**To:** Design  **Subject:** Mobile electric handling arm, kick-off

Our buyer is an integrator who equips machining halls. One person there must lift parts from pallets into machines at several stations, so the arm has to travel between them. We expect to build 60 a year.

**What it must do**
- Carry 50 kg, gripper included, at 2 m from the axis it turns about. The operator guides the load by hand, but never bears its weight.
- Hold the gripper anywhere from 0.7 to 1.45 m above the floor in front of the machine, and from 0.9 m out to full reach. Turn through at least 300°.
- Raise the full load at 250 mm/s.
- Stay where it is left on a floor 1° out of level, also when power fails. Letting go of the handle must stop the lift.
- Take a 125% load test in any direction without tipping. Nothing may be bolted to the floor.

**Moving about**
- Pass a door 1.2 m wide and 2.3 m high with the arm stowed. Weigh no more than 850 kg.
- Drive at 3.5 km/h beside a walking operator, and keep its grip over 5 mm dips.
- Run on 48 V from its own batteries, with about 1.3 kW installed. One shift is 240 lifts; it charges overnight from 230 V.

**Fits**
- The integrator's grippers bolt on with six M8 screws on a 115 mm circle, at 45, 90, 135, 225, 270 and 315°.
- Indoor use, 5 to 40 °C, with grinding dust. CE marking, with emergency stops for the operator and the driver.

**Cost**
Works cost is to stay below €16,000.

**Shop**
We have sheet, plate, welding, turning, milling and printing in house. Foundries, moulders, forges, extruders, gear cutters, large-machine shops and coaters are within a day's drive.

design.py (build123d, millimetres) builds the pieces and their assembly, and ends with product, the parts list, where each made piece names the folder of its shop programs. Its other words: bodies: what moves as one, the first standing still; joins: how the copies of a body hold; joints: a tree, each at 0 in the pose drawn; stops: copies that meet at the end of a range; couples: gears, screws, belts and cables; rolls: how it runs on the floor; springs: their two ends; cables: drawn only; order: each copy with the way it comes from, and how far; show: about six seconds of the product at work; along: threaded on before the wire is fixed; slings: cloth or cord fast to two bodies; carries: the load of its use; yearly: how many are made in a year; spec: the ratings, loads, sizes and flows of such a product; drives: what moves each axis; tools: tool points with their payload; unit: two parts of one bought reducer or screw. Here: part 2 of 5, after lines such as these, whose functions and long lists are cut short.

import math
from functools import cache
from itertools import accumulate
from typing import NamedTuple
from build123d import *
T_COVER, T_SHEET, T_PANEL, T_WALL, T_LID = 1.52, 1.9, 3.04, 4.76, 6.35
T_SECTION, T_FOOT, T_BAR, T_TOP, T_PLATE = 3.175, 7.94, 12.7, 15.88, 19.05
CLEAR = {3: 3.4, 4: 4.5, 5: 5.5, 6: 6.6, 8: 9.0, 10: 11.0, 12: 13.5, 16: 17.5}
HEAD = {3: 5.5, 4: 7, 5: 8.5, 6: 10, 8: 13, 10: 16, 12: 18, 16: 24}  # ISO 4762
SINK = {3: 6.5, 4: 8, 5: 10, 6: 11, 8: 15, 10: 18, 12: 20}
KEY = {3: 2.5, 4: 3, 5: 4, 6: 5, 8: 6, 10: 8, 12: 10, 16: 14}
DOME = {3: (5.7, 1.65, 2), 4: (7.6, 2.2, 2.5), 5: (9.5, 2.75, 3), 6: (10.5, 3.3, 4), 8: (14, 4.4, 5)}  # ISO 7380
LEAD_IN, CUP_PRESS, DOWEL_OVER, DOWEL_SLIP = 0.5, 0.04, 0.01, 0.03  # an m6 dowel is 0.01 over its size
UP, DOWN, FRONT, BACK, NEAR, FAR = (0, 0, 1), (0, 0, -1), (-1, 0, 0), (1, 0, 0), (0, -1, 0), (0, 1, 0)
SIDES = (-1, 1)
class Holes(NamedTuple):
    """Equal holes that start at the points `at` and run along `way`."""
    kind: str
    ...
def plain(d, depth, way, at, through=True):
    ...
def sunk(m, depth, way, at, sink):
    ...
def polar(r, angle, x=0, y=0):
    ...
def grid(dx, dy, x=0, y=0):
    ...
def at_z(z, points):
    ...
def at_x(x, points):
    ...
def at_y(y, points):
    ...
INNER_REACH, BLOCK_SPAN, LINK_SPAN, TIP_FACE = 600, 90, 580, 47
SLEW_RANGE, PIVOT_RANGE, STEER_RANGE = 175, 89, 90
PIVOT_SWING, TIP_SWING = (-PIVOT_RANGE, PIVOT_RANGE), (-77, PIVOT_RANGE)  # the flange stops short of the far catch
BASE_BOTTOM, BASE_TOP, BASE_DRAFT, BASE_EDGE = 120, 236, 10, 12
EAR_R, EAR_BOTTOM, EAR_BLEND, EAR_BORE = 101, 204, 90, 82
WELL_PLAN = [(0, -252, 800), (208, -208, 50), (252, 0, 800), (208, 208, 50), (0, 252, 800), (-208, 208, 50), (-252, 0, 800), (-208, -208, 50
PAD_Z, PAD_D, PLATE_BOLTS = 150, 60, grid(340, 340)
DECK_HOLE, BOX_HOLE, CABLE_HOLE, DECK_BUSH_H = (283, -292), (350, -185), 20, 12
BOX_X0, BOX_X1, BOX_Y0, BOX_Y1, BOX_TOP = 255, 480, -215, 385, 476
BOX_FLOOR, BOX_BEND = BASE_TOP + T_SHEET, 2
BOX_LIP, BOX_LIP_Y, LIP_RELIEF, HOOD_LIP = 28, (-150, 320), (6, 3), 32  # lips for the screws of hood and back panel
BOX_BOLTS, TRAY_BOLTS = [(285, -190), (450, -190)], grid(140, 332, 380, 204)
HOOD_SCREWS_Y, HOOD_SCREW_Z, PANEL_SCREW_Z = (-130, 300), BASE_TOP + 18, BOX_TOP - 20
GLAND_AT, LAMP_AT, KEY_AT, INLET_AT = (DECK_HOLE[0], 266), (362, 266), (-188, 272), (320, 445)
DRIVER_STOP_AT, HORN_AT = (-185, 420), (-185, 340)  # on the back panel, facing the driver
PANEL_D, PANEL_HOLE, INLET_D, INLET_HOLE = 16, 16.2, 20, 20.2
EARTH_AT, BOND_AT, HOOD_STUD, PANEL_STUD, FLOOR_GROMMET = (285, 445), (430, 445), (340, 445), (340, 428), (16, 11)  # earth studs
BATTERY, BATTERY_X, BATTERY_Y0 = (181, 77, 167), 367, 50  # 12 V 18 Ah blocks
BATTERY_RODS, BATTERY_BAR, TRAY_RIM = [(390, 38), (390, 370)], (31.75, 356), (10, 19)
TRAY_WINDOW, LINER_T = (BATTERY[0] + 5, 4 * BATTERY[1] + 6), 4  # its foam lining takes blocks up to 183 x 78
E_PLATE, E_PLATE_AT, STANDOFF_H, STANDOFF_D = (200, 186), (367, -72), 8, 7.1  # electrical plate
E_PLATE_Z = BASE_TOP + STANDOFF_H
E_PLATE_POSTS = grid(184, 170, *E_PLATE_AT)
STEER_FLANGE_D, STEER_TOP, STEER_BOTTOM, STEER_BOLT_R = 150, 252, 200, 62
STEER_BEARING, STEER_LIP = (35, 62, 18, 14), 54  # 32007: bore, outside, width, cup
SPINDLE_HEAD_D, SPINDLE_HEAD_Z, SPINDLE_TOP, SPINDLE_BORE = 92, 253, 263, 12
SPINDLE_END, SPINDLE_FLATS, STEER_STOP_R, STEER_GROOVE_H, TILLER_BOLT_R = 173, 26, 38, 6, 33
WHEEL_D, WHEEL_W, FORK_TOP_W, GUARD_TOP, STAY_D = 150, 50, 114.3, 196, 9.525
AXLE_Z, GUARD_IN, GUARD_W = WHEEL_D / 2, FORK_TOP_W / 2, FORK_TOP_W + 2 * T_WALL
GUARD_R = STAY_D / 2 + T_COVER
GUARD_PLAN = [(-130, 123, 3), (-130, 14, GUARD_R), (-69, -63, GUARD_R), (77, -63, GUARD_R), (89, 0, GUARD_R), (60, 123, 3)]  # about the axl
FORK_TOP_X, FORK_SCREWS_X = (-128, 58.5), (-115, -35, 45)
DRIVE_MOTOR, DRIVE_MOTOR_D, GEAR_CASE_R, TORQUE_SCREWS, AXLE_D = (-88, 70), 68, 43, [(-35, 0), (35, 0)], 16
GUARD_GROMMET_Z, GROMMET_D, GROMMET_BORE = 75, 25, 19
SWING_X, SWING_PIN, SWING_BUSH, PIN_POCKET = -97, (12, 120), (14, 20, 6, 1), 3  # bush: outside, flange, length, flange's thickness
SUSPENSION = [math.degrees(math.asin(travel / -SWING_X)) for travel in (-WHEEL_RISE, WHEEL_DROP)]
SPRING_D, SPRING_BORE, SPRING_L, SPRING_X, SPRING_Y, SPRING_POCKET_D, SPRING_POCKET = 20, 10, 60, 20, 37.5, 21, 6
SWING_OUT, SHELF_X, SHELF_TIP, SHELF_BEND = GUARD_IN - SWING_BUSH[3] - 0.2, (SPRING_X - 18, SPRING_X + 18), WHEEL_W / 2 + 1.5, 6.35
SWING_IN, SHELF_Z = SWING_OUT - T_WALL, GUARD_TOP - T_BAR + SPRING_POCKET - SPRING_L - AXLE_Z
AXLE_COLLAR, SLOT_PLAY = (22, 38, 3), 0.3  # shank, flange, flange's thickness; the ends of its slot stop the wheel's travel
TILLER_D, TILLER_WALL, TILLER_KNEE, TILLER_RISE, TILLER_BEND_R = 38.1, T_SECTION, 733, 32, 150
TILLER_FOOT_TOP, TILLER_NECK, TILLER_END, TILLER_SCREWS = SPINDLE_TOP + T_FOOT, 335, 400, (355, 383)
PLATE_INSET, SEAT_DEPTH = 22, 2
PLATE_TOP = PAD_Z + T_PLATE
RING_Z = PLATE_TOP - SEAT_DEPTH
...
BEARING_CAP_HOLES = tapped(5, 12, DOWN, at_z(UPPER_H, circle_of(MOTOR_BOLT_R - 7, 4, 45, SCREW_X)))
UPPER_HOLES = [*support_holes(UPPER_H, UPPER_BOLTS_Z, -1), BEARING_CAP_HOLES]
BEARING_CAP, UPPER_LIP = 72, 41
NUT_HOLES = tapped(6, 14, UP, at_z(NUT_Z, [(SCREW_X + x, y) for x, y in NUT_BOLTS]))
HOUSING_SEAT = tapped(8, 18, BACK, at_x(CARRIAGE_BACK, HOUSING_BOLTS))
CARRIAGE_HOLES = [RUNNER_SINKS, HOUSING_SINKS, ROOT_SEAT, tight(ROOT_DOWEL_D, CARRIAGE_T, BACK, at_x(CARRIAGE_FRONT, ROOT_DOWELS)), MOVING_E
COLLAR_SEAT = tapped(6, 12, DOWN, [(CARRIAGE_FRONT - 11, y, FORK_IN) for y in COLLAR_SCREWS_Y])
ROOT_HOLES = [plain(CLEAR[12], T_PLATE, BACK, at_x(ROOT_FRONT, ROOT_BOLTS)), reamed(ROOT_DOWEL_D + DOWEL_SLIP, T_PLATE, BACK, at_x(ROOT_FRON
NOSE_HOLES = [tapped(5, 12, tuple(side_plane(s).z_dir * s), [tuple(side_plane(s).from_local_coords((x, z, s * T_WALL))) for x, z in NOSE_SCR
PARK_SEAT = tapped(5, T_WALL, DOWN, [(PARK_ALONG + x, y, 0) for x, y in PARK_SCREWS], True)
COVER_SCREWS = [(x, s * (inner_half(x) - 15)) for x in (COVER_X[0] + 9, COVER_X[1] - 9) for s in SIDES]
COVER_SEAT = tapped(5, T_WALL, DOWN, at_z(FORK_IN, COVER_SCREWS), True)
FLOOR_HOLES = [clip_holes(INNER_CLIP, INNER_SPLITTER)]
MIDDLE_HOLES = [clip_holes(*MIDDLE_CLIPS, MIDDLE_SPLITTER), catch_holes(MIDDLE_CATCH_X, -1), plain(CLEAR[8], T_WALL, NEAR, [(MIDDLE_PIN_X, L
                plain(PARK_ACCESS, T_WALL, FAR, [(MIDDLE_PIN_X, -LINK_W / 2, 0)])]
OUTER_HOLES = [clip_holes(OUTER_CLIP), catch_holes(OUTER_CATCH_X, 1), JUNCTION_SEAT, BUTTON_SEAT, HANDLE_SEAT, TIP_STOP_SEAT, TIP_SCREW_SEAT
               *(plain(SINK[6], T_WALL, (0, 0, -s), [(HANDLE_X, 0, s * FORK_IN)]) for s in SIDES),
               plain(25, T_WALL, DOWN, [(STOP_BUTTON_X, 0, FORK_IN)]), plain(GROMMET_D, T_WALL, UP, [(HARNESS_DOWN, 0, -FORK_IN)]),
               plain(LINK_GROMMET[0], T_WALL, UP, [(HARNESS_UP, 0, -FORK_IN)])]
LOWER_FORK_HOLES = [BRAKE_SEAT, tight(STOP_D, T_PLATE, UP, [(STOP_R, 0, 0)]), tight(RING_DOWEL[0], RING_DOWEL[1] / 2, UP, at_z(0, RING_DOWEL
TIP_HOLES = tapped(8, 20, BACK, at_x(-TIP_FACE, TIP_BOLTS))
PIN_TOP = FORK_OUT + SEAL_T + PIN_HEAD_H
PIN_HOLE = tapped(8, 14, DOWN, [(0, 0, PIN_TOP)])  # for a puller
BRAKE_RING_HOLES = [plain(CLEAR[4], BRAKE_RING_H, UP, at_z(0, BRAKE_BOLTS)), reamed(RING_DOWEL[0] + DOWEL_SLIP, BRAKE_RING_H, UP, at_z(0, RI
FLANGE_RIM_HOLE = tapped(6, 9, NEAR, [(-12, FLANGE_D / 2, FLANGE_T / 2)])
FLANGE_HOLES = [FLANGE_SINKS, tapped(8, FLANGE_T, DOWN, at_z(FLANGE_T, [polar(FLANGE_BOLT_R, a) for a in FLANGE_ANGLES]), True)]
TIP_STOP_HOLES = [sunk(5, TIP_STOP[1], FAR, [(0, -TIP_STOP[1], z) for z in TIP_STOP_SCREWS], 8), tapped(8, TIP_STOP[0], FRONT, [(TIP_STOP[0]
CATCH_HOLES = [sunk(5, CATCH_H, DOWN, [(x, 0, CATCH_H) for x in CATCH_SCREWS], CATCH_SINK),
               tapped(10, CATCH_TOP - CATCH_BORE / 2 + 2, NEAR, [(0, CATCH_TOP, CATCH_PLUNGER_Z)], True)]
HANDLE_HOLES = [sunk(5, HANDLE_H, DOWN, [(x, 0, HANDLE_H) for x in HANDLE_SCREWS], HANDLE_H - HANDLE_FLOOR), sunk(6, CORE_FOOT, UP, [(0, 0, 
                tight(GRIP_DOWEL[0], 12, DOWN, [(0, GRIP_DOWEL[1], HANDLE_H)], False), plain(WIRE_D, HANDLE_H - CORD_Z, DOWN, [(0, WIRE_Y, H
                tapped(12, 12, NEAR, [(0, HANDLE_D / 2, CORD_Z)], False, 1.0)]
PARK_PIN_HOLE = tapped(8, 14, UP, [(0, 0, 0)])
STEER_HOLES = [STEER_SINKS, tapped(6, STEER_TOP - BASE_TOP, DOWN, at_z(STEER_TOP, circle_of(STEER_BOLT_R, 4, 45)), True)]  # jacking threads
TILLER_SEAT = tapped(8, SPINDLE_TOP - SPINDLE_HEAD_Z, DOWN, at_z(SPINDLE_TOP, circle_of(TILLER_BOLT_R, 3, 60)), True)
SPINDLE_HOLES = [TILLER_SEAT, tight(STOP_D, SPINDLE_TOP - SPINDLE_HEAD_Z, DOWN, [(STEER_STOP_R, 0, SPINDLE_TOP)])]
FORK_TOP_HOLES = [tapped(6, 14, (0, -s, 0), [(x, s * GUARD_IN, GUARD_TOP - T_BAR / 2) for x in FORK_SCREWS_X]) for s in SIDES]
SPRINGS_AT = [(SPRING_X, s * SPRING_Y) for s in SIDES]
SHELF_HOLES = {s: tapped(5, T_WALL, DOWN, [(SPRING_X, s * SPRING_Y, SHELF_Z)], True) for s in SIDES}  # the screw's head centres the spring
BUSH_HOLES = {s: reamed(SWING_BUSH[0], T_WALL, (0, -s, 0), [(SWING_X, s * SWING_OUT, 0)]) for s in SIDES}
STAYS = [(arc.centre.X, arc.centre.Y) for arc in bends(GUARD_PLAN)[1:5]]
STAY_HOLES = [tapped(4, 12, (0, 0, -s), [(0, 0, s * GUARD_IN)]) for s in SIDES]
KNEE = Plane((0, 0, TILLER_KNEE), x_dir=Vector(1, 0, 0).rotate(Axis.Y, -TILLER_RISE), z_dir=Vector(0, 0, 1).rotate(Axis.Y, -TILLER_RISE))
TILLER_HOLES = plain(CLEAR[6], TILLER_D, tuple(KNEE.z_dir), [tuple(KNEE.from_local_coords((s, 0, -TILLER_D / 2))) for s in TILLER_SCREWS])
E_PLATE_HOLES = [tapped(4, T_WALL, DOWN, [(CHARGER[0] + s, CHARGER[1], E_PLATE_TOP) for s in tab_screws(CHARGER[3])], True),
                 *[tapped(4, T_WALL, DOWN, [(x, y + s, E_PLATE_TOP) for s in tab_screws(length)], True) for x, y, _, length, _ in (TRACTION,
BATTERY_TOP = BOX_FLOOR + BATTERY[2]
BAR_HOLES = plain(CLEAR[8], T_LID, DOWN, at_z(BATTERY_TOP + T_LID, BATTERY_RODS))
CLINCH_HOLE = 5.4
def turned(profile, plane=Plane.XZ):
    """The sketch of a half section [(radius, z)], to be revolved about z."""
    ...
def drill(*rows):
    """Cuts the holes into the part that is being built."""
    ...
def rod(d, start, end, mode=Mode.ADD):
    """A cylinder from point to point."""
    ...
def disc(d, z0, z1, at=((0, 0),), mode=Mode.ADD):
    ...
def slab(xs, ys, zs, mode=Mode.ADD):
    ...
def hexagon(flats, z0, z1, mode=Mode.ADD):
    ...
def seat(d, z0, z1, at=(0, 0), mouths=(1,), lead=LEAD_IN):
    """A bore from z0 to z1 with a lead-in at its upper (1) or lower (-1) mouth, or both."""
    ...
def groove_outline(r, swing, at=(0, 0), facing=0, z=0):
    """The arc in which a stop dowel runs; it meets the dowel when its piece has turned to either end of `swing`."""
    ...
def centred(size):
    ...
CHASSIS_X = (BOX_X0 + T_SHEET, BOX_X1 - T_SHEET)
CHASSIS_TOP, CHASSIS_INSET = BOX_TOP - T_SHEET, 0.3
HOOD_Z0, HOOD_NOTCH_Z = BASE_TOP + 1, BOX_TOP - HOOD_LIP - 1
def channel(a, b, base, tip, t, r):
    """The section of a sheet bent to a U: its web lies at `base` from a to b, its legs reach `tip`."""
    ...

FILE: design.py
def make_box_chassis():
    """Floor, both end walls and two lips for the screws of hood and back panel."""
    x0, x1 = CHASSIS_X[0] + CHASSIS_INSET, CHASSIS_X[1] - CHASSIS_INSET
    with BuildPart() as chassis:
        extrude(outline(channel(BOX_Y0, BOX_Y1, BASE_TOP, CHASSIS_TOP, T_SHEET, BOX_BEND), Plane.YZ.offset(x0)), x1 - x0, dir=BACK)
        slab((x1 - T_SHEET, x1), (BOX_Y0, BOX_Y1), (HOOD_NOTCH_Z, CHASSIS_TOP), Mode.SUBTRACT)
        fillet(chassis.edges().filter_by(Axis.Y).group_by(Axis.Z)[-1], BOX_BEND + 1)
        for x, way in zip(CHASSIS_X, (1, -1)):
            slab((x, x + way * LIP_RELIEF[0]), (BOX_LIP_Y[0] - LIP_RELIEF[1], BOX_LIP_Y[1] + LIP_RELIEF[1]), (BASE_TOP, BOX_FLOOR), Mode.SUBTRACT)
        extrude(outline(channel(*CHASSIS_X, BASE_TOP, BASE_TOP + BOX_LIP, T_SHEET, BOX_BEND), Plane.XZ.offset(-BOX_LIP_Y[0])), BOX_LIP_Y[1] - BOX_LIP_Y[0], dir=FAR)
        drill(plain(CLEAR[8], T_SHEET, UP, at_z(BASE_TOP, BOX_BOLTS + TRAY_BOLTS + BATTERY_RODS)), plain(STANDOFF_D, T_SHEET, UP, at_z(BASE_TOP, E_PLATE_POSTS)),
              plain(FLOOR_GROMMET[0], T_SHEET, UP, at_z(BASE_TOP, [BOX_HOLE])), plain(PANEL_HOLE, T_SHEET, FAR, at_y(BOX_Y0, [GLAND_AT, LAMP_AT])),
              plain(INLET_HOLE, T_SHEET, NEAR, at_y(BOX_Y1, [INLET_AT])), plain(CLEAR[5], T_SHEET, NEAR, at_y(BOX_Y1, [EARTH_AT, BOND_AT])),
              *(plain(CLINCH_HOLE, T_SHEET, way, [(x, y, HOOD_SCREW_Z) for y in HOOD_SCREWS_Y]) for x, way in zip(CHASSIS_X, (BACK, FRONT))))
    return chassis.part


def make_box_hood():
    """Front wall, top, and a lip for the back panel's screws."""
    with BuildPart() as hood:
        extrude(outline(channel(BOX_X0, CHASSIS_X[1], BOX_TOP, HOOD_Z0, T_SHEET, BOX_BEND), Plane.XZ.offset(-BOX_Y0)), BOX_Y1 - BOX_Y0, dir=FAR)
        slab((BATTERY_X, BOX_X1), (BOX_Y0, BOX_Y1), (HOOD_Z0, BOX_TOP - HOOD_LIP), Mode.SUBTRACT)
        drill(plain(PANEL_HOLE, T_SHEET, BACK, at_x(BOX_X0, [KEY_AT])), plain(CLEAR[5], T_SHEET, BACK, at_x(BOX_X0, [HOOD_STUD])),
              plain(CLEAR[4], T_SHEET, BACK, [(BOX_X0, y, HOOD_SCREW_Z) for y in HOOD_SCREWS_Y]),
              plain(CLINCH_HOLE, T_SHEET, FRONT, [(CHASSIS_X[1], y, PANEL_SCREW_Z) for y in HOOD_SCREWS_Y]))
    return hood.part


# Air comes in low and leaves high, past the charger and over the batteries
PANEL_VENTS, PANEL_VENT = [(y, z) for y in (-140, -70, 0, 130, 200, 270) for z in (278, 290, 302, 410, 422, 434)], (50, 4)
PANEL_SCREWS = [(y, z) for y in HOOD_SCREWS_Y for z in (HOOD_SCREW_Z, PANEL_SCREW_Z)]
# Mats behind both rows of vents, and under the slot in the column's lid, keep out grinding dust, which conducts
VENT_FILTER, VENT_FILTERS_AT, CAP_FILTER = (470, 36, 5), [(65, 290), (65, 422)], (40, 20, 5)


def make_box_panel():
    with BuildPart() as panel:
        with BuildSketch(Plane.YZ.offset(CHASSIS_X[1])):
            add(outline([(y, z, 3) for y, z in ((BOX_Y0, HOOD_Z0), (BOX_Y1, HOOD_Z0), (BOX_Y1, CHASSIS_TOP), (BOX_Y0, CHASSIS_TOP))]))
            with Locations(*PANEL_VENTS):
                SlotOverall(*PANEL_VENT, mode=Mode.SUBTRACT)
            with Locations(*PANEL_SCREWS):
                Circle(CLEAR[4] / 2, mode=Mode.SUBTRACT)
            with Locations(PANEL_STUD):
                Circle(CLEAR[5] / 2, mode=Mode.SUBTRACT)
            with Locations(DRIVER_STOP_AT, HORN_AT):
                Circle(PANEL_HOLE / 2, mode=Mode.SUBTRACT)
        extrude(amount=T_SHEET)
    return panel.part


def make_electrical_plate():
    with BuildPart() as plate:
        with BuildSketch(level(E_PLATE_Z)):
            with Locations(E_PLATE_AT):
                RectangleRounded(*E_PLATE, 5)
            with Locations(*E_PLATE_POSTS):
                Circle(CLEAR[4] / 2, mode=Mode.SUBTRACT)
        extrude(amount=T_WALL)
        drill(*E_PLATE_HOLES)
    return plate.part


BAR_CENTRE = (BATTERY_RODS[0][0], (BATTERY_RODS[0][1] + BATTERY_RODS[1][1]) / 2, BATTERY_TOP + T_LID / 2)


def make_battery_tray():
    """A frame that keeps the four batteries from sliding."""
    wide, long = TRAY_WINDOW
    with BuildPart() as tray:
        with BuildSketch(level(BOX_FLOOR)):
            with Locations((BATTERY_X, BAR_CENTRE[1])):
                RectangleRounded(wide + 2 * TRAY_RIM[0], long + 2 * TRAY_RIM[1], 6)
                RectangleRounded(wide, long, LINER_T + 3, mode=Mode.SUBTRACT)
            with Locations(*TRAY_BOLTS, *BATTERY_RODS):
                Circle(CLEAR[8] / 2, mode=Mode.SUBTRACT)
        extrude(amount=T_WALL)
    return tray.part


def make_battery_bar():
    with BuildPart() as bar:
        with Locations(BAR_CENTRE):
            Box(*BATTERY_BAR, T_LID)
        drill(BAR_HOLES)
    return bar.part


# ------------------------------------------------------------------ steering
STEER_SEATS = (STEER_BOTTOM + STEER_BEARING[2], STEER_TOP - STEER_BEARING[2])
STEER_SPIGOT, STEER_CUP_SEAT = EAR_BORE - 0.06, STEER_BEARING[1] - CUP_PRESS
FORK_UNDER = GUARD_TOP - T_BAR
STEER_FLANGE_OUT = [(STEER_SPIGOT / 2 - 1, STEER_BOTTOM), (STEER_SPIGOT / 2, STEER_BOTTOM + 1), (STEER_SPIGOT / 2, BASE_TOP), (STEER_FLANGE_D / 2 - LEAD_IN, BASE_TOP),
                    (STEER_FLANGE_D / 2, BASE_TOP + LEAD_IN), (STEER_FLANGE_D / 2, STEER_TOP - 2), (STEER_FLANGE_D / 2 - 2, STEER_TOP)]


def make_steering_flange():
    with BuildPart() as flange:
        revolve(turned([(STEER_LIP / 2, STEER_BOTTOM), *STEER_FLANGE_OUT, (STEER_LIP / 2, STEER_TOP)]), Axis.Z)
        seat(STEER_CUP_SEAT, STEER_SEATS[1], STEER_TOP)
        seat(STEER_CUP_SEAT, STEER_BOTTOM, STEER_SEATS[0], mouths=(-1,))
        extrude(groove_outline(STEER_STOP_R, centred(2 * STEER_RANGE), z=STEER_TOP), STEER_GROOVE_H, dir=DOWN, mode=Mode.SUBTRACT)
        drill(*STEER_HOLES)
    return flange.part


SPINDLE_STEP, SPINDLE_COLLAR = GUARD_TOP + 2, 44
SPINDLE_FLAT, SPINDLE_FLAT_END = SPINDLE_FLATS / 2 - 0.03, SPINDLE_STEP - 1
SPINDLE_THREAD = (SPINDLE_END, FORK_UNDER + 2)
SPINDLE_R = (STEER_BEARING[0] - SLIDING_FIT) / 2
SPINDLE_OUT = [(PIN_D / 2 - 1.2, SPINDLE_END), (PIN_D / 2, SPINDLE_END + 1.2), (PIN_D / 2, SPINDLE_STEP), (SPINDLE_R - 1, SPINDLE_STEP), (SPINDLE_R, SPINDLE_STEP + 1),
               (SPINDLE_R, STEER_TOP + SEAL_T), (SPINDLE_COLLAR / 2, STEER_TOP + SEAL_T), (SPINDLE_COLLAR / 2, SPINDLE_HEAD_Z), (SPINDLE_HEAD_D / 2 - LEAD_IN, SPINDLE_HEAD_Z),
               (SPINDLE_HEAD_D / 2, SPINDLE_HEAD_Z + LEAD_IN), (SPINDLE_HEAD_D / 2, SPINDLE_TOP - LEAD_IN), (SPINDLE_HEAD_D / 2 - LEAD_IN, SPINDLE_TOP)]


def make_steering_spindle():
    with BuildPart() as spindle:
        revolve(turned([(SPINDLE_BORE / 2, SPINDLE_END), *SPINDLE_OUT, (SPINDLE_BORE / 2, SPINDLE_TOP)]), Axis.Z)
        for s in SIDES:
            slab(centred(PIN_D), (s * SPINDLE_FLAT, s * PIN_D), (SPINDLE_END, SPINDLE_FLAT_END), Mode.SUBTRACT)
        drill(*SPINDLE_HOLES)
    return spindle.part


def spacer(bore, outside, height):
    with BuildPart() as ring:
        disc(outside, 0, height)
        disc(bore, 0, height, mode=Mode.SUBTRACT)
    return ring.part


STEER_SPACER = (STEER_BEARING[0] + 0.2, SPINDLE_COLLAR, STEER_BOTTOM - SEAL_T - GUARD_TOP)
STEER_SLEEVE = (*STEER_SPACER[:2], STEER_SEATS[1] - STEER_SEATS[0])


def make_steering_spacer():
    return spacer(*STEER_SPACER)


def make_steering_sleeve():
    """Between the two cones: its length sets their preload, so that the locknut clamps the fork solid without loading the rollers."""
    return spacer(*STEER_SLEEVE)


def double_d(d, flats, corner=0, plane=Plane.XY):
    """The sketch of a round with two flats."""
    with BuildSketch(plane) as sketch:
        Circle(d / 2)
        Rectangle(d, flats, mode=Mode.INTERSECT)
        if corner:
            fillet(sketch.vertices().filter_by(lambda v: abs(v.Y) > 1), corner)
    return sketch.sketch


FORK_TOP_HOLE, RELIEF_D = (PIN_D + 0.04, SPINDLE_FLATS, 3.5), 4
FORK_RELIEFS = plain(RELIEF_D, T_BAR, DOWN, at_z(GUARD_TOP, grid(math.sqrt(FORK_TOP_HOLE[0] ** 2 - SPINDLE_FLATS ** 2), SPINDLE_FLATS)))


def make_fork_top():
    with BuildPart() as top:
        slab(FORK_TOP_X, centred(2 * GUARD_IN), (FORK_UNDER, GUARD_TOP))
        extrude(double_d(*FORK_TOP_HOLE, level(FORK_UNDER)), T_BAR, mode=Mode.SUBTRACT)
        disc(SPRING_POCKET_D, FORK_UNDER, FORK_UNDER + SPRING_POCKET, SPRINGS_AT, Mode.SUBTRACT)
        drill(FORK_RELIEFS, *FORK_TOP_HOLES)
    return top.part


def travel_slot(x, d, play):
    """Takes from a cheek's sketch the way of a round that swings with the wheel."""
    high, low = (Vector(*polar(x - SWING_X, -angle, SWING_X)) for angle in SUSPENSION)
    with Locations((high + low) / 2):
        SlotOverall((high - low).length + d + 2 * (play - SLOT_PLAY), d + 2 * play, rotation=math.degrees(math.atan2((high - low).Y, (high - low).X)), mode=Mode.SUBTRACT)


PIN_POCKET_D = SWING_PIN[0] + 0.1


def cheek(far):
    """A side of the guard, about the axle; the far one clears the heads of the drive's screws."""
    with BuildPart() as plate:
        with BuildSketch():
            add(outline(GUARD_PLAN))
            travel_slot(0, AXLE_COLLAR[0], SLOT_PLAY)
            with Locations(*STAYS):
                Circle((CLEAR[4] + 0.3) / 2, mode=Mode.SUBTRACT)
            with Locations(*[(x, GUARD_TOP - AXLE_Z - T_BAR / 2) for x in FORK_SCREWS_X]):
                Circle(CLEAR[6] / 2, mode=Mode.SUBTRACT)
            if far:
                for x, _ in TORQUE_SCREWS:
                    travel_slot(x, DOME[8][0], 1.5)
        extrude(amount=T_WALL)
        disc(PIN_POCKET_D, *((T_WALL - PIN_POCKET, T_WALL) if far else (0, PIN_POCKET)), [(SWING_X, 0)], Mode.SUBTRACT)
    return plate.part


def make_near_cheek():
    return cheek(False)


def make_far_cheek():
    return cheek(True)


SHELF_ROOT = SHELF_Z - SHELF_BEND - T_WALL


def swing_outline(side, top):
    """A swing arm's side, about the axle, up to `top`; the far one takes the drive's torque."""
    with BuildSketch() as sketch:
        add(outline([(SWING_X - 13, -12, 11), (-10, -24, 20), (48, -24, 12), (48, 14, 8), (SHELF_X[1], 26, 8), (SHELF_X[1], top, 0), (SHELF_X[0], top, 0), (SHELF_X[0], 26, 8), (SWING_X - 13, 12, 11)]))
        Circle((AXLE_D + 0.4) / 2, mode=Mode.SUBTRACT)
        if side > 0:
            with Locations(*TORQUE_SCREWS):
                Circle(CLEAR[8] / 2, mode=Mode.SUBTRACT)
    return sketch.sketch


def swing_arm(side):
    """Its shelf is bent inward and carries a spring."""
    shelf = [(SWING_OUT, SHELF_ROOT, 0), (SWING_OUT, SHELF_Z, SHELF_BEND + T_WALL), (SHELF_TIP, SHELF_Z, 0), (SHELF_TIP, SHELF_Z - T_WALL, 0), (SWING_IN, SHELF_Z - T_WALL, SHELF_BEND), (SWING_IN, SHELF_ROOT, 0)]
    shelf = [(side * y, z - (z == SHELF_ROOT), r) for y, z, r in shelf]
    with BuildPart() as arm:
        extrude(Plane.XZ.offset(-side * SWING_OUT) * swing_outline(side, SHELF_ROOT), T_WALL, dir=(0, -side, 0))
        extrude(outline(shelf, Plane.YZ.offset(SHELF_X[0])), SHELF_X[1] - SHELF_X[0], dir=BACK)
        drill(SHELF_HOLES[side], BUSH_HOLES[side])
    return arm.part


def make_near_swing_arm():
    return swing_arm(-1)


def make_far_swing_arm():
    return swing_arm(1)


COLLAR_SHANK_L = GUARD_W / 2 + 0.5 - SWING_OUT
COLLAR_L = COLLAR_SHANK_L + AXLE_COLLAR[2]
AXLE_COLLAR_OUT = [(AXLE_COLLAR[0] / 2 - LEAD_IN, 0), (AXLE_COLLAR[0] / 2, LEAD_IN), (AXLE_COLLAR[0] / 2, COLLAR_SHANK_L), (AXLE_COLLAR[1] / 2, COLLAR_SHANK_L),
                   (AXLE_COLLAR[1] / 2, COLLAR_L - LEAD_IN), (AXLE_COLLAR[1] / 2 - LEAD_IN, COLLAR_L)]
COLLAR_BORE = AXLE_D + 0.5


def make_axle_collar():
    """The axle's nut draws it against the swing arm; its flange covers the cheek's slot."""
    with BuildPart() as collar:
        revolve(turned([(COLLAR_BORE / 2, 0), *AXLE_COLLAR_OUT, (COLLAR_BORE / 2, COLLAR_L)]), Axis.Z)
    return collar.part


def make_guard_stay():
    r, c = STAY_D / 2, LEAD_IN
    with BuildPart() as stay:
        revolve(turned([(0, -GUARD_IN), (r - c, -GUARD_IN), (r, c - GUARD_IN), (r, GUARD_IN - c), (r - c, GUARD_IN), (0, GUARD_IN)]), Axis.Z)
        drill(*STAY_HOLES)
    return stay.part


def skirt_line(rear):
    """Start, corner and end of a skirt's outer face, anticlockwise: it leans on the fork top's end, and runs round one stay to the next."""
    arcs, top = bends(GUARD_PLAN), GUARD_TOP - AXLE_Z - 1
    corner = Vector(GUARD_PLAN[4 if rear else 1][:2])
    upper = Vector(GUARD_PLAN[5 if rear else 0][:2]) - corner
    upper = corner + upper * ((top - corner.Y) / upper.Y)
    low = arcs[3].end if rear else arcs[2].start
    low += (low - corner).normalized() * 3
    return (low, corner, upper) if rear else (upper, corner, low)


SKIRT_W = 2 * GUARD_IN - 1


def skirt(rear):
    a, b, c = skirt_line(rear)
    left = [Vector(-v.Y, v.X) * T_COVER for v in ((b - a).normalized(), (c - b).normalized())]
    knee = b + (left[0] + left[1]) / (1 + left[0].dot(left[1]) / T_COVER ** 2)
    section = [(p.X, p.Y, r) for p, r in ((a, 0), (b, GUARD_R), (c, 0), (c + left[1], 0), (knee, STAY_D / 2), (a + left[0], 0))]
    with BuildPart() as sheet:
        extrude(outline(section), SKIRT_W / 2, both=True)
        if not rear:
            drill(plain(GROMMET_D, T_COVER, BACK, [(a.X, GUARD_GROMMET_Z, 0)]))
    return sheet.part


def make_front_skirt():
    return skirt(False)


def make_rear_skirt():
    return skirt(True)


def make_tiller_foot():
    with BuildPart() as foot:
        disc(SPINDLE_HEAD_D, SPINDLE_TOP, TILLER_FOOT_TOP)
        disc(CABLE_HOLE, SPINDLE_TOP, TILLER_FOOT_TOP, mode=Mode.SUBTRACT)
        disc(CLEAR[8], SPINDLE_TOP, TILLER_FOOT_TOP, [p[:2] for p in TILLER_SEAT.at], Mode.SUBTRACT)
    return foot.part


def make_tiller_tube():
    with BuildPart() as tube:
        with BuildLine() as path:
            FilletPolyline((0, 0, TILLER_FOOT_TOP), KNEE.origin, KNEE.from_local_coords((TILLER_END, 0, 0)), radius=TILLER_BEND_R)
        with BuildSketch(level(TILLER_FOOT_TOP)):
            Circle(TILLER_D / 2)
            Circle(TILLER_D / 2 - TILLER_WALL, mode=Mode.SUBTRACT)
        sweep(path=path.line)
        drill(TILLER_HOLES)
    return tube.part


# ------------------------------------------------------------------ slew and column
RING_SEAT = RING_RACE - 1


def make_column_plate():
    with BuildPart() as plate:
        extrude(outline(inset(WELL_PLAN, PLATE_INSET), level(PAD_Z)), T_PLATE)
        seat(SLEW_HUB_PILOT, PAD_Z, RING_Z)
        seat(RING_SEAT, RING_Z, PLATE_TOP)
        drill(*PLATE_HOLES)
    return plate.part


def make_turntable():
    with BuildPart() as table:
        with BuildSketch(level(TABLE_Z)):
            add(outline(inset(COLUMN_PLAN, T_SHEET + TABLE_GAP)))
            with Locations(*[station(s, 0, T_SHEET + LAND_GAP).offset(-LAND_R).origin for s in BAND_SCREWS]):
                Circle(LAND_R)
            with Locations(polar(LOCK_R - LOCK_LUG_W / 2, LOCK_ANGLE)):
                RectangleRounded(2 * LOCK_LUG_W - 6, LOCK_LUG_W, 12, rotation=LOCK_ANGLE)
            with Locations((TABLE_WINDOW[0], 0)):
                Circle(TABLE_WINDOW[1] / 2, mode=Mode.SUBTRACT)
        extrude(amount=T_PLATE)
        seat(RING_PILOT, TABLE_Z, TABLE_Z + SEAT_DEPTH, mouths=(-1,))
        drill(*TABLE_HOLES, SLEEVE_SEAT, *TABLE_EDGE_HOLES)
    return table.part


STOP_TIP, STOP_TOP, STOP_SHANK_R = -STOP_FLANGE_T - STOP_NOSE_L, STOP_SHANK_L + STOP_STUD_L, (STOP_SLEEVE[0] + SLEEVE_PRESS) / 2
STOP_THREAD = (STOP_SHANK_L + T_FOOT / 2, STOP_TOP)
STOP_NOSE_OUT = [(SLEW_STOP_D / 2 - 1, STOP_TIP), (SLEW_STOP_D / 2, STOP_TIP + 1), (SLEW_STOP_D / 2, -STOP_FLANGE_T - STOP_FLARE), (SLEW_STOP_D / 2 + STOP_FLARE, -STOP_FLANGE_T),
                 (STOP_FLANGE_D / 2 - LEAD_IN, -STOP_FLANGE_T), (STOP_FLANGE_D / 2, LEAD_IN - STOP_FLANGE_T)]
STOP_SHANK_OUT = [STOP_NOSE_OUT[-1], (STOP_FLANGE_D / 2, -LEAD_IN), (STOP_FLANGE_D / 2 - LEAD_IN, 0), (STOP_SHANK_R, 0), (STOP_SHANK_R, STOP_SHANK_L - LEAD_IN),
                  (STOP_SHANK_R - LEAD_IN, STOP_SHANK_L), (STOP_STUD / 2, STOP_SHANK_L), (STOP_STUD / 2, STOP_TOP - 1), (STOP_STUD / 2 - 1, STOP_TOP)]


def make_stop_lug():
    """Its nose meets the post. Its flange and its washer slide on the turntable's faces and keep it upright while the sleeve gives."""
    with BuildPart() as lug:
        revolve(turned([(0, STOP_TIP), *STOP_NOSE_OUT, *STOP_SHANK_OUT[1:], (0, STOP_TOP)]), Axis.Z)
    return lug.part


def make_stop_washer():
    return spacer(STOP_STUD + 0.5, STOP_FLANGE_D, T_FOOT)


def box_tube(wide, high, plane):
    """The sketch of a rectangular tube."""
    with BuildSketch(plane) as sketch:
        RectangleRounded(wide, high, TUBE_R)
        RectangleRounded(wide - 2 * T_WALL, high - 2 * T_WALL, TUBE_R - T_WALL, mode=Mode.SUBTRACT)
    return sketch.sketch


def make_mast():
    with BuildPart() as mast:
        extrude(box_tube(MAST_DEEP, MAST_W, Plane((MAST_X0 + MAST_DEEP / 2, 0, TABLE_TOP))), MAST_TOP - TABLE_TOP)
        drill(*MAST_HOLES)
    return mast.part


def make_rail_pad():
    with BuildPart() as pad:
        slab((RAIL_X, MAST_X0), centred(PAD_W), (PAD_Z0, PAD_Z1))
        slab((RAIL_X - RAIL_SHOULDER, RAIL_X), (-PAD_W / 2, -RAIL_W / 2), (RAIL_Z0, RAIL_Z0 + RAIL_LENGTH))
        drill(RAIL_HOLES, SUPPORT_SEATS, SUPPORT_DOWELS)
    return pad.part


def make_top_plate():
    with BuildPart() as plate:
        extrude(outline(TOP_PLAN, level(MAST_TOP)), T_TOP)
        drill(*TOP_HOLES)
    return plate.part


def support_body(height):
    """A block whose wings lie on the rail pads and whose nose reaches between them."""
    slab((SUPPORT_FRONT, RAIL_X), centred(SUPPORT_W), (0, height))
    slab((RAIL_X, SUPPORT_BACK), centred(SUPPORT_NOSE), (0, height))


MOTOR_RECESS = 3.5


def make_motor_support():
    """The foot bearing floats in the bore that also houses the coupling."""
    with BuildPart() as support:
        support_body(LOWER_H)
        seat(LIFT_BEARING_D, 0, LOWER_H, (SCREW_X, 0))
        seat(MOTOR_PILOT, 0, MOTOR_RECESS, (SCREW_X, 0), (-1,))
        drill(*LOWER_HOLES)
    return support.part


UPPER_SEAT = UPPER_H - 2 * LIFT_BEARING_W


def make_screw_support():
    with BuildPart() as support:
        support_body(UPPER_H)
        disc(UPPER_LIP, 0, UPPER_H, [(SCREW_X, 0)], Mode.SUBTRACT)
        seat(LIFT_BEARING_D, UPPER_SEAT, UPPER_H, (SCREW_X, 0))
        drill(*UPPER_HOLES)
    return support.part


def make_bearing_cap():
    with BuildPart() as cap:
        with BuildSketch():
            RectangleRounded(BEARING_CAP, BEARING_CAP, 8)
            Circle(UPPER_LIP / 2, mode=Mode.SUBTRACT)
            with Locations(*[(x - SCREW_X, y) for x, y, _ in BEARING_CAP_HOLES.at]):
                Circle(CLEAR[5] / 2, mode=Mode.SUBTRACT)
        extrude(amount=T_WALL)
    return cap.part

def make_nut_housing():
    with BuildPart() as housing:
        slab((CARRIAGE_BACK, HOUSING_BACK), centred(HOUSING_W), (NUT_Z, NUT_Z + HOUSING_H))
        seat(NUT_D, NUT_Z, NUT_Z + HOUSING_H, (SCREW_X, 0), (-1,))
        drill(NUT_HOLES, HOUSING_SEAT)
    return housing.part


def make_carriage_plate():
    with BuildPart() as plate:
        with BuildSketch(Plane.YZ.offset(CARRIAGE_FRONT)):
            add(outline(CARRIAGE_PLAN))
            with Locations((0, CARRIAGE_WINDOW[2])):
                RectangleRounded(*CARRIAGE_WINDOW[:2], 15, mode=Mode.SUBTRACT)
        extrude(amount=CARRIAGE_T)
        drill(*CARRIAGE_HOLES)
    return plate.part


def make_chain_bracket():
    with BuildPart() as bracket:
        slab((BRACKET_X, BRACKET_X + PAD_W), (MAST_W / 2, MAST_W / 2 + T_WALL), (BRACKET_Z, CHAIN_Z))
        slab((BRACKET_X, BRACKET_X + T_WALL), (MAST_W / 2, MAST_W / 2 + PAD_W), (BRACKET_Z, CHAIN_Z))
        drill(*BRACKET_HOLES)
    return bracket.part


def band(z0, z1, holes):
    """A strip rolled to the column's outline, with holes [(station, z, diameter)]."""
    extrude(outline(COLUMN_PLAN, level(z0)), z1 - z0)
    extrude(outline(inset(COLUMN_PLAN, T_SHEET), level(z0)), z1 - z0, mode=Mode.SUBTRACT)
    drill(*(row for s, z, d in holes for row in radial(plain, d, T_SHEET + 2, [s], z, -1)))


def band_screws(*heights):
    return [(s, z, CLEAR[4]) for z in heights for s in BAND_SCREWS]


CAP_Z0 = COLUMN_TOP - CAP_H
FOOT_HOLES = band_screws(FOOT_SCREW_Z, FOOT_Z1 - FRAME_SCREW) + [(s, BUTTON_Z, PANEL_HOLE) for s in (SELECTOR_AT, *BUTTONS_AT)]
FOOT_NOTCH = (8.33, LOCK_LUG_W + 8, TABLE_TOP + 1)  # over the lock's lug: station, width, top
CAP_BAND_HOLES = band_screws(CAP_Z0 + FRAME_SCREW)
COLLAR_HOLES = band_screws(COLLAR_Z0 + FRAME_SCREW, COLLAR_Z1 - FRAME_SCREW)


def make_foot_ring():
    with BuildPart() as ring:
        band(FOOT_Z0, FOOT_Z1, FOOT_HOLES)
        with Locations(station(FOOT_NOTCH[0], FOOT_Z0)):
            Box(FOOT_NOTCH[1], 2 * (FOOT_NOTCH[2] - FOOT_Z0), 10, mode=Mode.SUBTRACT)
    return ring.part


def make_cap_band():
    with BuildPart() as ring:
        band(CAP_Z0, COLUMN_TOP, CAP_BAND_HOLES)
    return ring.part


def make_cap_plate():
    with BuildPart() as plate:
        extrude(outline(inset(COLUMN_PLAN, T_SHEET), level(COLUMN_TOP - T_PANEL)), T_PANEL)
        with BuildSketch(level(COLUMN_TOP)):
            with Locations(CAP_SLOT_AT):
                SlotOverall(*CAP_SLOT)
        extrude(amount=-T_PANEL, mode=Mode.SUBTRACT)
        drill(CAP_PLUG_HOLES, plain(CLEAR[8], T_PANEL, DOWN, at_z(COLUMN_TOP, CAP_SCREWS)), plain(CLEAR[16], T_PANEL, DOWN, [(EYE_X, 0, COLUMN_TOP)]))
    return plate.part


def make_collar_band():
    with BuildPart() as ring:
        band(COLLAR_Z0, COLLAR_Z1, COLLAR_HOLES)
        slab((COLUMN_PLAN[0][0], COLLAR_FRONT), centred(2 * COLLAR_GAP), (COLLAR_Z0, COLLAR_Z1), Mode.SUBTRACT)
    return ring.part


def make_collar_plate():
    with BuildPart() as plate:
        with BuildSketch(mode=Mode.PRIVATE) as opening:
            add(outline(inset(COLUMN_PLAN, FOLD_IN)))
            split(bisect_by=Plane.YZ.offset(COLLAR_FRONT))
        with BuildSketch(level(FORK_IN)):
            add(outline(inset(COLUMN_PLAN, T_SHEET)))
            add(opening.sketch, mode=Mode.SUBTRACT)
            with Locations(*[p[:2] for p in COLLAR_SEAT.at]):
                Circle(CLEAR[6] / 2, mode=Mode.SUBTRACT)
        extrude(amount=T_PANEL)
    return plate.part


# ------------------------------------------------------------------ inner link
def make_root_plate():
    with BuildPart() as plate:
        slab((ROOT_FRONT, CARRIAGE_FRONT), centred(ROOT_W), centred(LINK_H))
        drill(*ROOT_HOLES)
    return plate.part


def inner_side(side):
    """Drawn in its outer face, from the nose to the root."""
    with BuildPart() as plate:
        with BuildSketch():
            Rectangle(SIDE_L, LINK_H, align=(Align.MIN, Align.CENTER))
            with Locations(*NOSE_SCREWS):
                Circle(CLEAR[5] / 2, mode=Mode.SUBTRACT)
            with Locations((HARNESS_IN if side > 0 else PARK_ALONG, 0)):
                Circle((LINK_GROMMET[0] if side > 0 else PARK_ACCESS) / 2, mode=Mode.SUBTRACT)
        extrude(amount=side * T_WALL)
        if side < 0:
            drill(PARK_SEAT)
    return plate.part


def make_near_side():
    return inner_side(-1)


def make_far_side():
    return inner_side(1)


DECK_PLAN = tapered(NOSE_BACK, ROOT_FRONT, T_WALL / math.cos(math.radians(TAPER)))


def make_inner_floor():
    with BuildPart() as floor:
        with BuildSketch(level(-FORK_IN)):
            add(outline(DECK_PLAN))
            with Locations((HARNESS_OUT, 0)):
                SlotOverall(*FLOOR_SLOT, mode=Mode.SUBTRACT)
        extrude(amount=T_WALL)
        drill(*FLOOR_HOLES)
    return floor.part


def make_inner_roof():
    with BuildPart() as roof:
        with BuildSketch(level(FORK_IN - T_WALL)):
            add(outline(DECK_PLAN))
            with Locations((HARNESS_OUT, 0)):
                Circle(HAND_HOLE_D / 2, mode=Mode.SUBTRACT)
        extrude(amount=T_WALL)
        drill(COVER_SEAT)
    return roof.part


def make_inner_cover():
    with BuildPart() as cover:
        with BuildSketch(level(FORK_IN)):
            add(outline(tapered(*COVER_X, COVER_INSET, 5)))
            with Locations(*COVER_SCREWS):
                Circle(CLEAR[5] / 2, mode=Mode.SUBTRACT)
        extrude(amount=T_COVER)
    return cover.part


NOSE_TIP_HALF = 30


def make_nose_block():
    """Closes the inner link: the sides lie on its flanks, and its bevelled front follows the pivot block."""
    plan = [(NOSE_TIP, -NOSE_TIP_HALF, 0), *tapered(NOSE_X - 3, NOSE_BACK, T_WALL / math.cos(math.radians(TAPER))), (NOSE_TIP, NOSE_TIP_HALF, 0)]
    with BuildPart() as nose:
        extrude(outline(plan), FORK_IN, both=True)
        disc(2 * COPE_R, -FORK_IN, FORK_IN, [(-INNER_REACH, 0)], Mode.SUBTRACT)
        drill(*NOSE_HOLES)
    return nose.part


# ------------------------------------------------------------------ forks, tubes and pivots
def fork_outline(wide):
    with BuildSketch() as sketch:
        Circle(FORK_R)
        if wide:
            Polygon(*WIDE_FORK, align=None)
        else:
            Rectangle(FORK_TAIL, FORK_W, align=(Align.MIN, Align.CENTER))
        fillet([v for v in sketch.vertices() if abs(math.hypot(v.X, v.Y) - FORK_R) < 0.01 and v.X > 0], FORK_BLEND)
        fillet(sketch.vertices().group_by(Axis.X)[-1], 6)
    return sketch.sketch


PIVOT_CUP_SEAT = PIVOT_BEARING[1] - CUP_PRESS


def fork(wide, lower):
    """The pin stands on z, the tail points along x; the bearing goes in from the outer face."""
    width = PIVOT_BEARING[2]
    with BuildPart() as plate:
        extrude(fork_outline(wide), T_PLATE)
        disc(FORK_LIP, 0, T_PLATE, mode=Mode.SUBTRACT)
        if lower:
            seat(PIVOT_CUP_SEAT, 0, width, mouths=(-1,))
            drill(*LOWER_FORK_HOLES)
        else:
            seat(PIVOT_CUP_SEAT, T_PLATE - width, T_PLATE)
    return plate.part


def make_upper_fork():
    return fork(False, False)


def make_lower_fork():
    return fork(False, True)


def make_upper_nose_fork():
    return fork(True, False)


def make_lower_nose_fork():
    return fork(True, True)


def link_tube(holes):
    """From the inner pin at the origin toward -x, both ends coped round the blocks."""
    with BuildPart() as tube:
        extrude(box_tube(LINK_W, LINK_H, Plane.YZ.offset(TUBE_END - LINK_SPAN)), LINK_SPAN - 2 * TUBE_END)
        disc(2 * COPE_R, -FORK_IN, FORK_IN, [(0, 0), (-LINK_SPAN, 0)], Mode.SUBTRACT)
        drill(*holes)
    return tube.part


def make_middle_tube():
    return link_tube(MIDDLE_HOLES)


def make_outer_tube():
    return link_tube(OUTER_HOLES)


def make_end_plate():
    with BuildPart() as plate:
        with BuildSketch():
            RectangleRounded(LINK_W - 2 * (T_WALL + END_PLATE_GAP), LINK_H - 2 * (T_WALL + END_PLATE_GAP), TUBE_R - T_WALL)
        extrude(amount=T_WALL)
    return plate.part


def cushioned(swing):
    """The swing that a groove would give without its two buffers."""
    more = CUSHION_NOSE + CUSHION_ARC - math.degrees((STOP_D - CUSHION_W) / 2 / STOP_R)
    return swing[0] - more, swing[1] + more


def make_pivot_buffer():
    with BuildPart() as pad:
        with BuildSketch():
            with BuildLine(mode=Mode.PRIVATE) as path:
                CenterArc((0, 0), STOP_R, 0, CUSHION_ARC)
            SlotArc(path.edge(), CUSHION_W)
        extrude(amount=CUSHION_H)
    return pad.part


def pin_bore(x, facing, swing):
    """A pin's bore, its keyway on the side away from the link, and the stop groove underneath."""
    way = round(math.cos(math.radians(facing)))
    seat(PIN_D, -BLOCK_H / 2, BLOCK_H / 2, (x, 0), SIDES)
    slab((x, x - way * KEYWAY_TO), centred(KEY_W), centred(BLOCK_H), Mode.SUBTRACT)
    extrude(groove_outline(STOP_R, cushioned(swing), (x, 0), facing, -BLOCK_H / 2), GROOVE_H, dir=UP, mode=Mode.SUBTRACT)


def block_outline():
    waist = math.sqrt((FORK_R + BLOCK_WAIST_R) ** 2 - (BLOCK_SPAN / 2) ** 2)
    with BuildSketch() as sketch:
        with Locations((-BLOCK_SPAN / 2, 0)):
            Polygon((-BLOCK_SPAN / 2, 0), (0, -waist), (BLOCK_SPAN / 2, 0), (0, waist), align=None)
        with Locations((0, 0), (-BLOCK_SPAN, 0)):
            Circle(FORK_R)
        with Locations(*[(-BLOCK_SPAN / 2, s * waist) for s in SIDES]):
            Circle(BLOCK_WAIST_R, mode=Mode.SUBTRACT)
    return sketch.sketch


def make_pivot_block():
    with BuildPart() as block:
        extrude(block_outline(), BLOCK_H / 2, both=True)
        pin_bore(0, 0, PIVOT_SWING)
        pin_bore(-BLOCK_SPAN, 180, PIVOT_SWING)
    return block.part


def tip_outline():
    with BuildSketch() as sketch:
        Circle(FORK_R)
        Rectangle(TIP_FACE, TIP_NOSE_W, align=(Align.MAX, Align.CENTER))
        fillet([v for v in sketch.vertices() if -TIP_FACE + 1 < v.X < 0], TIP_BLEND)
    return sketch.sketch


def make_tip_block():
    with BuildPart() as block:
        extrude(tip_outline(), BLOCK_H / 2, both=True)
        pin_bore(0, 0, TIP_SWING)
        drill(TIP_HOLES)
    return block.part


PIN_SHOULDER = FORK_OUT + SEAL_T
PIN_THREAD = (PIN_THREAD_END, -FORK_OUT + 1)  # M30 x 1.5
PIN_R = (PIN_D - SLIDING_FIT) / 2
PIN_OUT = [(PIN_TAIL_D / 2 - 1, PIN_END), (PIN_TAIL_D / 2, PIN_END + 1), (PIN_TAIL_D / 2, PIN_THREAD_END), (PIN_R - 1.2, PIN_THREAD_END), (PIN_R, PIN_THREAD_END + 1.2),
           (PIN_R, PIN_SHOULDER), (PIN_HEAD_D / 2, PIN_SHOULDER), (PIN_HEAD_D / 2, PIN_TOP - 1), (PIN_HEAD_D / 2 - 1, PIN_TOP)]


def key_outline(depth, wide=KEY_W):
    with BuildSketch(Plane((depth - PIN_D / 2, 0, 0), x_dir=UP, z_dir=FRONT)) as sketch:
        SlotOverall(KEY_L, wide)
    return sketch.sketch


def make_pivot_pin():
    with BuildPart() as pin:
        revolve(turned([(0, PIN_END), *PIN_OUT, (0, PIN_TOP)]), Axis.Z)
        extrude(key_outline(KEY_SEAT), KEY_H, mode=Mode.SUBTRACT)
        for s in SIDES:
            slab((s * PIN_FLATS / 2, s * PIN_D), centred(PIN_D), (PIN_END, PIN_FLATS_Z), Mode.SUBTRACT)
        drill(PIN_HOLE)
    return pin.part


PIVOT_SPACER = (PIN_D + 0.2, SPACER_D, BEARING_Z - BLOCK_H / 2)


def make_pivot_spacer():
    """Its thickness sets the bearings' preload."""
    return spacer(*PIVOT_SPACER)


BRAKE_RING_OUT = [(BRAKE_D / 2 - 1, 0), (BRAKE_D / 2, 1), (BRAKE_D / 2, BRAKE_RING_H - 1), (BRAKE_D / 2 - 1, BRAKE_RING_H)]


def make_brake_ring():
    with BuildPart() as ring:
        revolve(turned([(0, 0), *BRAKE_RING_OUT, (0, BRAKE_RING_H)]), Axis.Z)
        seat(BRAKE_RING_BORE, 0, BRAKE_RING_H, mouths=(-1,))
        drill(*BRAKE_RING_HOLES)
    return ring.part


FLANGE_OUT = [(FLANGE_D / 2 - 1, 0), (FLANGE_D / 2, 1), (FLANGE_D / 2, FLANGE_T - 1), (FLANGE_D / 2 - 1, FLANGE_T)]
FLANGE_SLOT_W = TIP_NOSE_W + 0.1


def make_tool_flange():
    """A slot across its back straddles the tip block's nose."""
    with BuildPart() as flange:
        revolve(turned([(0, 0), *FLANGE_OUT, (0, FLANGE_T)]), Axis.Z)
        slab(centred(FLANGE_SLOT_W), centred(FLANGE_D + 2), (0, FLANGE_SLOT), Mode.SUBTRACT)
        drill(*FLANGE_HOLES, FLANGE_RIM_HOLE)
    return flange.part


def make_tip_stop():
    with BuildPart() as bracket:
        slab(centred(TIP_STOP[0]), (-TIP_STOP[1], 0), centred(TIP_STOP[2]))
        drill(*TIP_STOP_HOLES)
    return bracket.part


# ------------------------------------------------------------------ parking catches
# The arm parks in a Z: pivots 1 and 2 at 85 and 76 degrees, clear of the column, and pivots 3 and 4 at -88 degrees.
# Cone and funnel take a pin 12 mm off centre; with pivot 1 on its stop it arrives 6.5 mm off.
PARK_R, PARK_HEAD_Z, PARK_NECK_R = PARK_PIN_D / 2, PARK_PIN_L - 12, 12
PARK_GROOVE = (PARK_HEAD_Z - 3, PARK_HEAD_Z + 3, 25)
PARK_NECK = [(PARK_R, 27), (PARK_NECK_R, 34), (PARK_NECK_R, 39), (PARK_R, PARK_HEAD_Z - 4.5)]
PARK_PIN_OUT = [(PARK_R - 1, 0), (PARK_R, 1), (PARK_R, PARK_HEAD_Z + 4.5), (10, PARK_PIN_L)]
PARK_POST_OUT = [(PARK_PIN_D / 2 - 1, 0), (PARK_PIN_D / 2, 1), (PARK_PIN_D / 2, PARK_POST_L - 1), (PARK_PIN_D / 2 - 1, PARK_POST_L)]


def make_parking_pin():
    """Its cone lifts the catch's plunger, which then drops into the groove; its neck lets it stand 16 degrees askew in the catch."""
    z0, z1, d = PARK_GROOVE
    with BuildPart() as pin:
        revolve(turned([(0, 0), *PARK_PIN_OUT[:2], *PARK_NECK, *PARK_PIN_OUT[2:], (0, PARK_PIN_L)]), Axis.Z)
        revolve(turned([(d / 2, z0), (PARK_PIN_D, z0), (PARK_PIN_D, z1), (d / 2, z1)]), Axis.Z, mode=Mode.SUBTRACT)
        drill(PARK_PIN_HOLE)
    return pin.part


def make_parking_post():
    with BuildPart() as post:
        revolve(turned([(CLEAR[8] / 2, 0), *PARK_POST_OUT, (CLEAR[8] / 2, PARK_POST_L)]), Axis.Z)
    return post.part


def make_parking_plate():
    with BuildPart() as plate:
        with BuildSketch():
            add(outline(PARK_PLATE))
            Circle(CLEAR[8] / 2, mode=Mode.SUBTRACT)
            with Locations(*PARK_SCREWS):
                Circle(CLEAR[5] / 2, mode=Mode.SUBTRACT)
        extrude(amount=T_LID)
    return plate.part


def catch_outline():
    with BuildSketch() as sketch:
        Circle(CATCH_D / 2)
        with Locations((0, CATCH_TOP)):
            Rectangle(CATCH_FLATS, CATCH_D, align=(Align.CENTER, Align.MAX), mode=Mode.INTERSECT)
    return sketch.sketch


def make_parking_catch():
    with BuildPart() as catch:
        extrude(catch_outline(), CATCH_H)
        seat(CATCH_BORE, CATCH_H - CATCH_DEPTH, CATCH_H, lead=CATCH_MOUTH)
        drill(*CATCH_HOLES)
    return catch.part


# ------------------------------------------------------------------ handle
HANDLE_OUT = [(HANDLE_D / 2 - LEAD_IN, 0), (HANDLE_D / 2, LEAD_IN), (HANDLE_D / 2, HANDLE_H - LEAD_IN), (HANDLE_D / 2 - LEAD_IN, HANDLE_H)]


def make_handle_foot():
    with BuildPart() as foot:
        revolve(turned([(0, 0), *HANDLE_OUT, (0, HANDLE_H)]), Axis.Z)
        seat(CORE_SEAT, CORE_FOOT, HANDLE_H)
        drill(*HANDLE_HOLES)
    return foot.part


TRIGGER, THUMB_D, SWITCH_FLOOR, BARB, BARB_L, SWITCH_PLAY = (12, 36), 10, 8, 0.7, 2.5, 0.2  # both switches snap behind a step
GRIP_Z0 = GRIP_ROWS[0][0]
BUSH_SEAT_D, BUSH_SEAT_L = BALL_BUSH[0] + 0.2, 2 * BALL_BUSH[1] + BUSH_GAP  # the bushes are bonded in, lined up on a mandrel


def make_grip():
    front, back, wide, z0, z1 = GRIP_HEAD
    with BuildPart() as grip:
        for z, x0, x1, half in GRIP_ROWS:
            with BuildSketch(level(z)):
                with Locations(((x0 + x1) / 2, 0)):
                    RectangleRounded(x1 - x0, 2 * half, 14)
        loft()
        with BuildPart() as head:
            with BuildSketch(level(z0)):
                with Locations(((front + back) / 2, 0)):
                    RectangleRounded(back - front, wide, 12)
            extrude(amount=z1 - z0)
            fillet(head.faces().sort_by(Axis.Z)[-1].edges(), 4)
        bottom, pocket = GRIP_Z0, [each / 2 + SWITCH_PLAY for each in TRIGGER]
        disc(CORE_D + 1, bottom, CELL_TOP, mode=Mode.SUBTRACT)
        seat(BUSH_SEAT_D, bottom, bottom + BUSH_SEAT_L, mouths=(-1,))
        drill(Holes("drill", CLEAR[5] + 0.5, z1 - CELL_TOP, DOWN, [(0, 0, z1)], True, (SINK[6] + 0.5, z1 - CELL_TOP - GRIP_FLOOR)))
        slab(centred(GRIP_DOWEL[0] + 0.2), (GRIP_DOWEL[1] - 2.8, GRIP_DOWEL[1] + 2.8), (bottom, bottom + 11), Mode.SUBTRACT)
        disc(WIRE_D, bottom, CELL_TOP - 4, [(0, WIRE_Y)], Mode.SUBTRACT)
        slab(centred(3), (0, WIRE_Y), (bottom, CELL_TOP - 4), Mode.SUBTRACT)
        slab((-SWITCH_FLOOR, -30), (-pocket[0], pocket[0]), (TRIGGER_Z - pocket[1], TRIGGER_Z + pocket[1]), Mode.SUBTRACT)
        slab((-SWITCH_FLOOR, -SWITCH_FLOOR - BARB_L - 0.1), (-pocket[0], pocket[0]), (TRIGGER_Z - pocket[1] - BARB, TRIGGER_Z + pocket[1] + BARB), Mode.SUBTRACT)
        rod(THUMB_D + 2 * SWITCH_PLAY, (SWITCH_FLOOR, 0, THUMB_Z), (30, 0, THUMB_Z), Mode.SUBTRACT)
        rod(THUMB_D + 2 * (SWITCH_PLAY + BARB), (SWITCH_FLOOR, 0, THUMB_Z), (SWITCH_FLOOR + BARB_L + 0.1, 0, THUMB_Z), Mode.SUBTRACT)
        for s in SIDES:
            rod(WIRE_D, (0, WIRE_Y, THUMB_Z - 1), (s * (SWITCH_FLOOR + 0.5), 2.5, THUMB_Z - 1), Mode.SUBTRACT)
    return grip.part


def make_button_plate():
    with BuildPart() as plate:
        with BuildSketch():
            RectangleRounded(*BUTTON_PLATE, 4)
            with Locations(*[(x, 0) for x in BUTTON_SCREWS]):
                Circle(CLEAR[4] / 2, mode=Mode.SUBTRACT)
            with Locations((STOP_BUTTON_X - BUTTON_PLATE_X, 0)):
                Circle(PANEL_HOLE / 2, mode=Mode.SUBTRACT)
        extrude(amount=T_SHEET)
    return plate.part


JUNCTION_FLOOR, JUNCTION_PORT_Z, JUNCTION_PORT_Y = JUNCTION_WALL - FORK_OUT, -57, 13
HANDLE_BOARD_POSTS = [(HANDLE_BOARD_X + x, y) for x, y in HANDLE_POSTS]


def make_junction_box():
    """A tray under the outer tube, whose rim follows the tube's corners."""
    x0, x1 = JUNCTION_X
    with BuildPart() as box:
        with BuildSketch(level(-FORK_OUT)):
            with Locations(((x0 + x1) / 2, 0)):
                RectangleRounded(x1 - x0, FORK_W, 4)
        extrude(amount=T_PLATE + JUNCTION_RISE - 3)
        slab((x0 + JUNCTION_WALL, x1 - JUNCTION_WALL), centred(FORK_W - 2 * JUNCTION_WALL - 2), (JUNCTION_FLOOR, 0), Mode.SUBTRACT)
        disc(11, JUNCTION_FLOOR, -FORK_IN, [(x, 0) for x in JUNCTION_SCREWS])
        disc(8, JUNCTION_FLOOR, HANDLE_BOARD_Z, HANDLE_BOARD_POSTS + [(BOX_CLIP, CLIP_SCREW_Y)])
        with BuildSketch(Plane.YZ.offset(x0)):
            RectangleRounded(LINK_W, LINK_H, TUBE_R)
        extrude(amount=x1 - x0, mode=Mode.SUBTRACT)
        drill(sunk(4, T_PLATE, UP, [(x, 0, -FORK_OUT) for x in JUNCTION_SCREWS], 4),
              plain(INSERT_D, HANDLE_BOARD_Z + FORK_OUT, UP, at_z(-FORK_OUT, HANDLE_BOARD_POSTS + [(BOX_CLIP, CLIP_SCREW_Y)])),
              plain(BOX_GROMMET[0], JUNCTION_WALL, BACK, [(x0, JUNCTION_PORT_Y, JUNCTION_PORT_Z)]), plain(LEAD_D + 1, JUNCTION_WALL, BACK, [(x0, -JUNCTION_PORT_Y, JUNCTION_PORT_Z)]))
        with BuildSketch(level(-FORK_OUT)):
            with Locations((x1 - 13, -JUNCTION_PORT_Y)):
                SlotOverall(19, LEAD_D + 1)
        extrude(amount=JUNCTION_WALL, mode=Mode.SUBTRACT)
    return box.part


def board(size, posts):
    with BuildPart() as pcb:
        with BuildSketch():
            Rectangle(*size)
            with Locations(*posts):
                Circle(1.6, mode=Mode.SUBTRACT)
        extrude(amount=BOARD_T)
    return pcb.part


def make_control_board():
    return board(CONTROL_BOARD, CONTROL_POSTS)


def make_handle_board():
    return board(HANDLE_BOARD, HANDLE_POSTS)


# ------------------------------------------------------------------ bought: fasteners
@cache
def cap_screw(m, length):
    r = HEAD[m] / 2
    with BuildPart() as screw:
        revolve(turned([(0, -length), (m / 2 - 0.4, -length), (m / 2, 0.4 - length), (m / 2, 0), (r, 0), (r, 0.9 * m), (r - 0.1 * m, m), (0, m)]), Axis.Z)
        hexagon(KEY[m], 0.45 * m, m, Mode.SUBTRACT)
    return screw.part
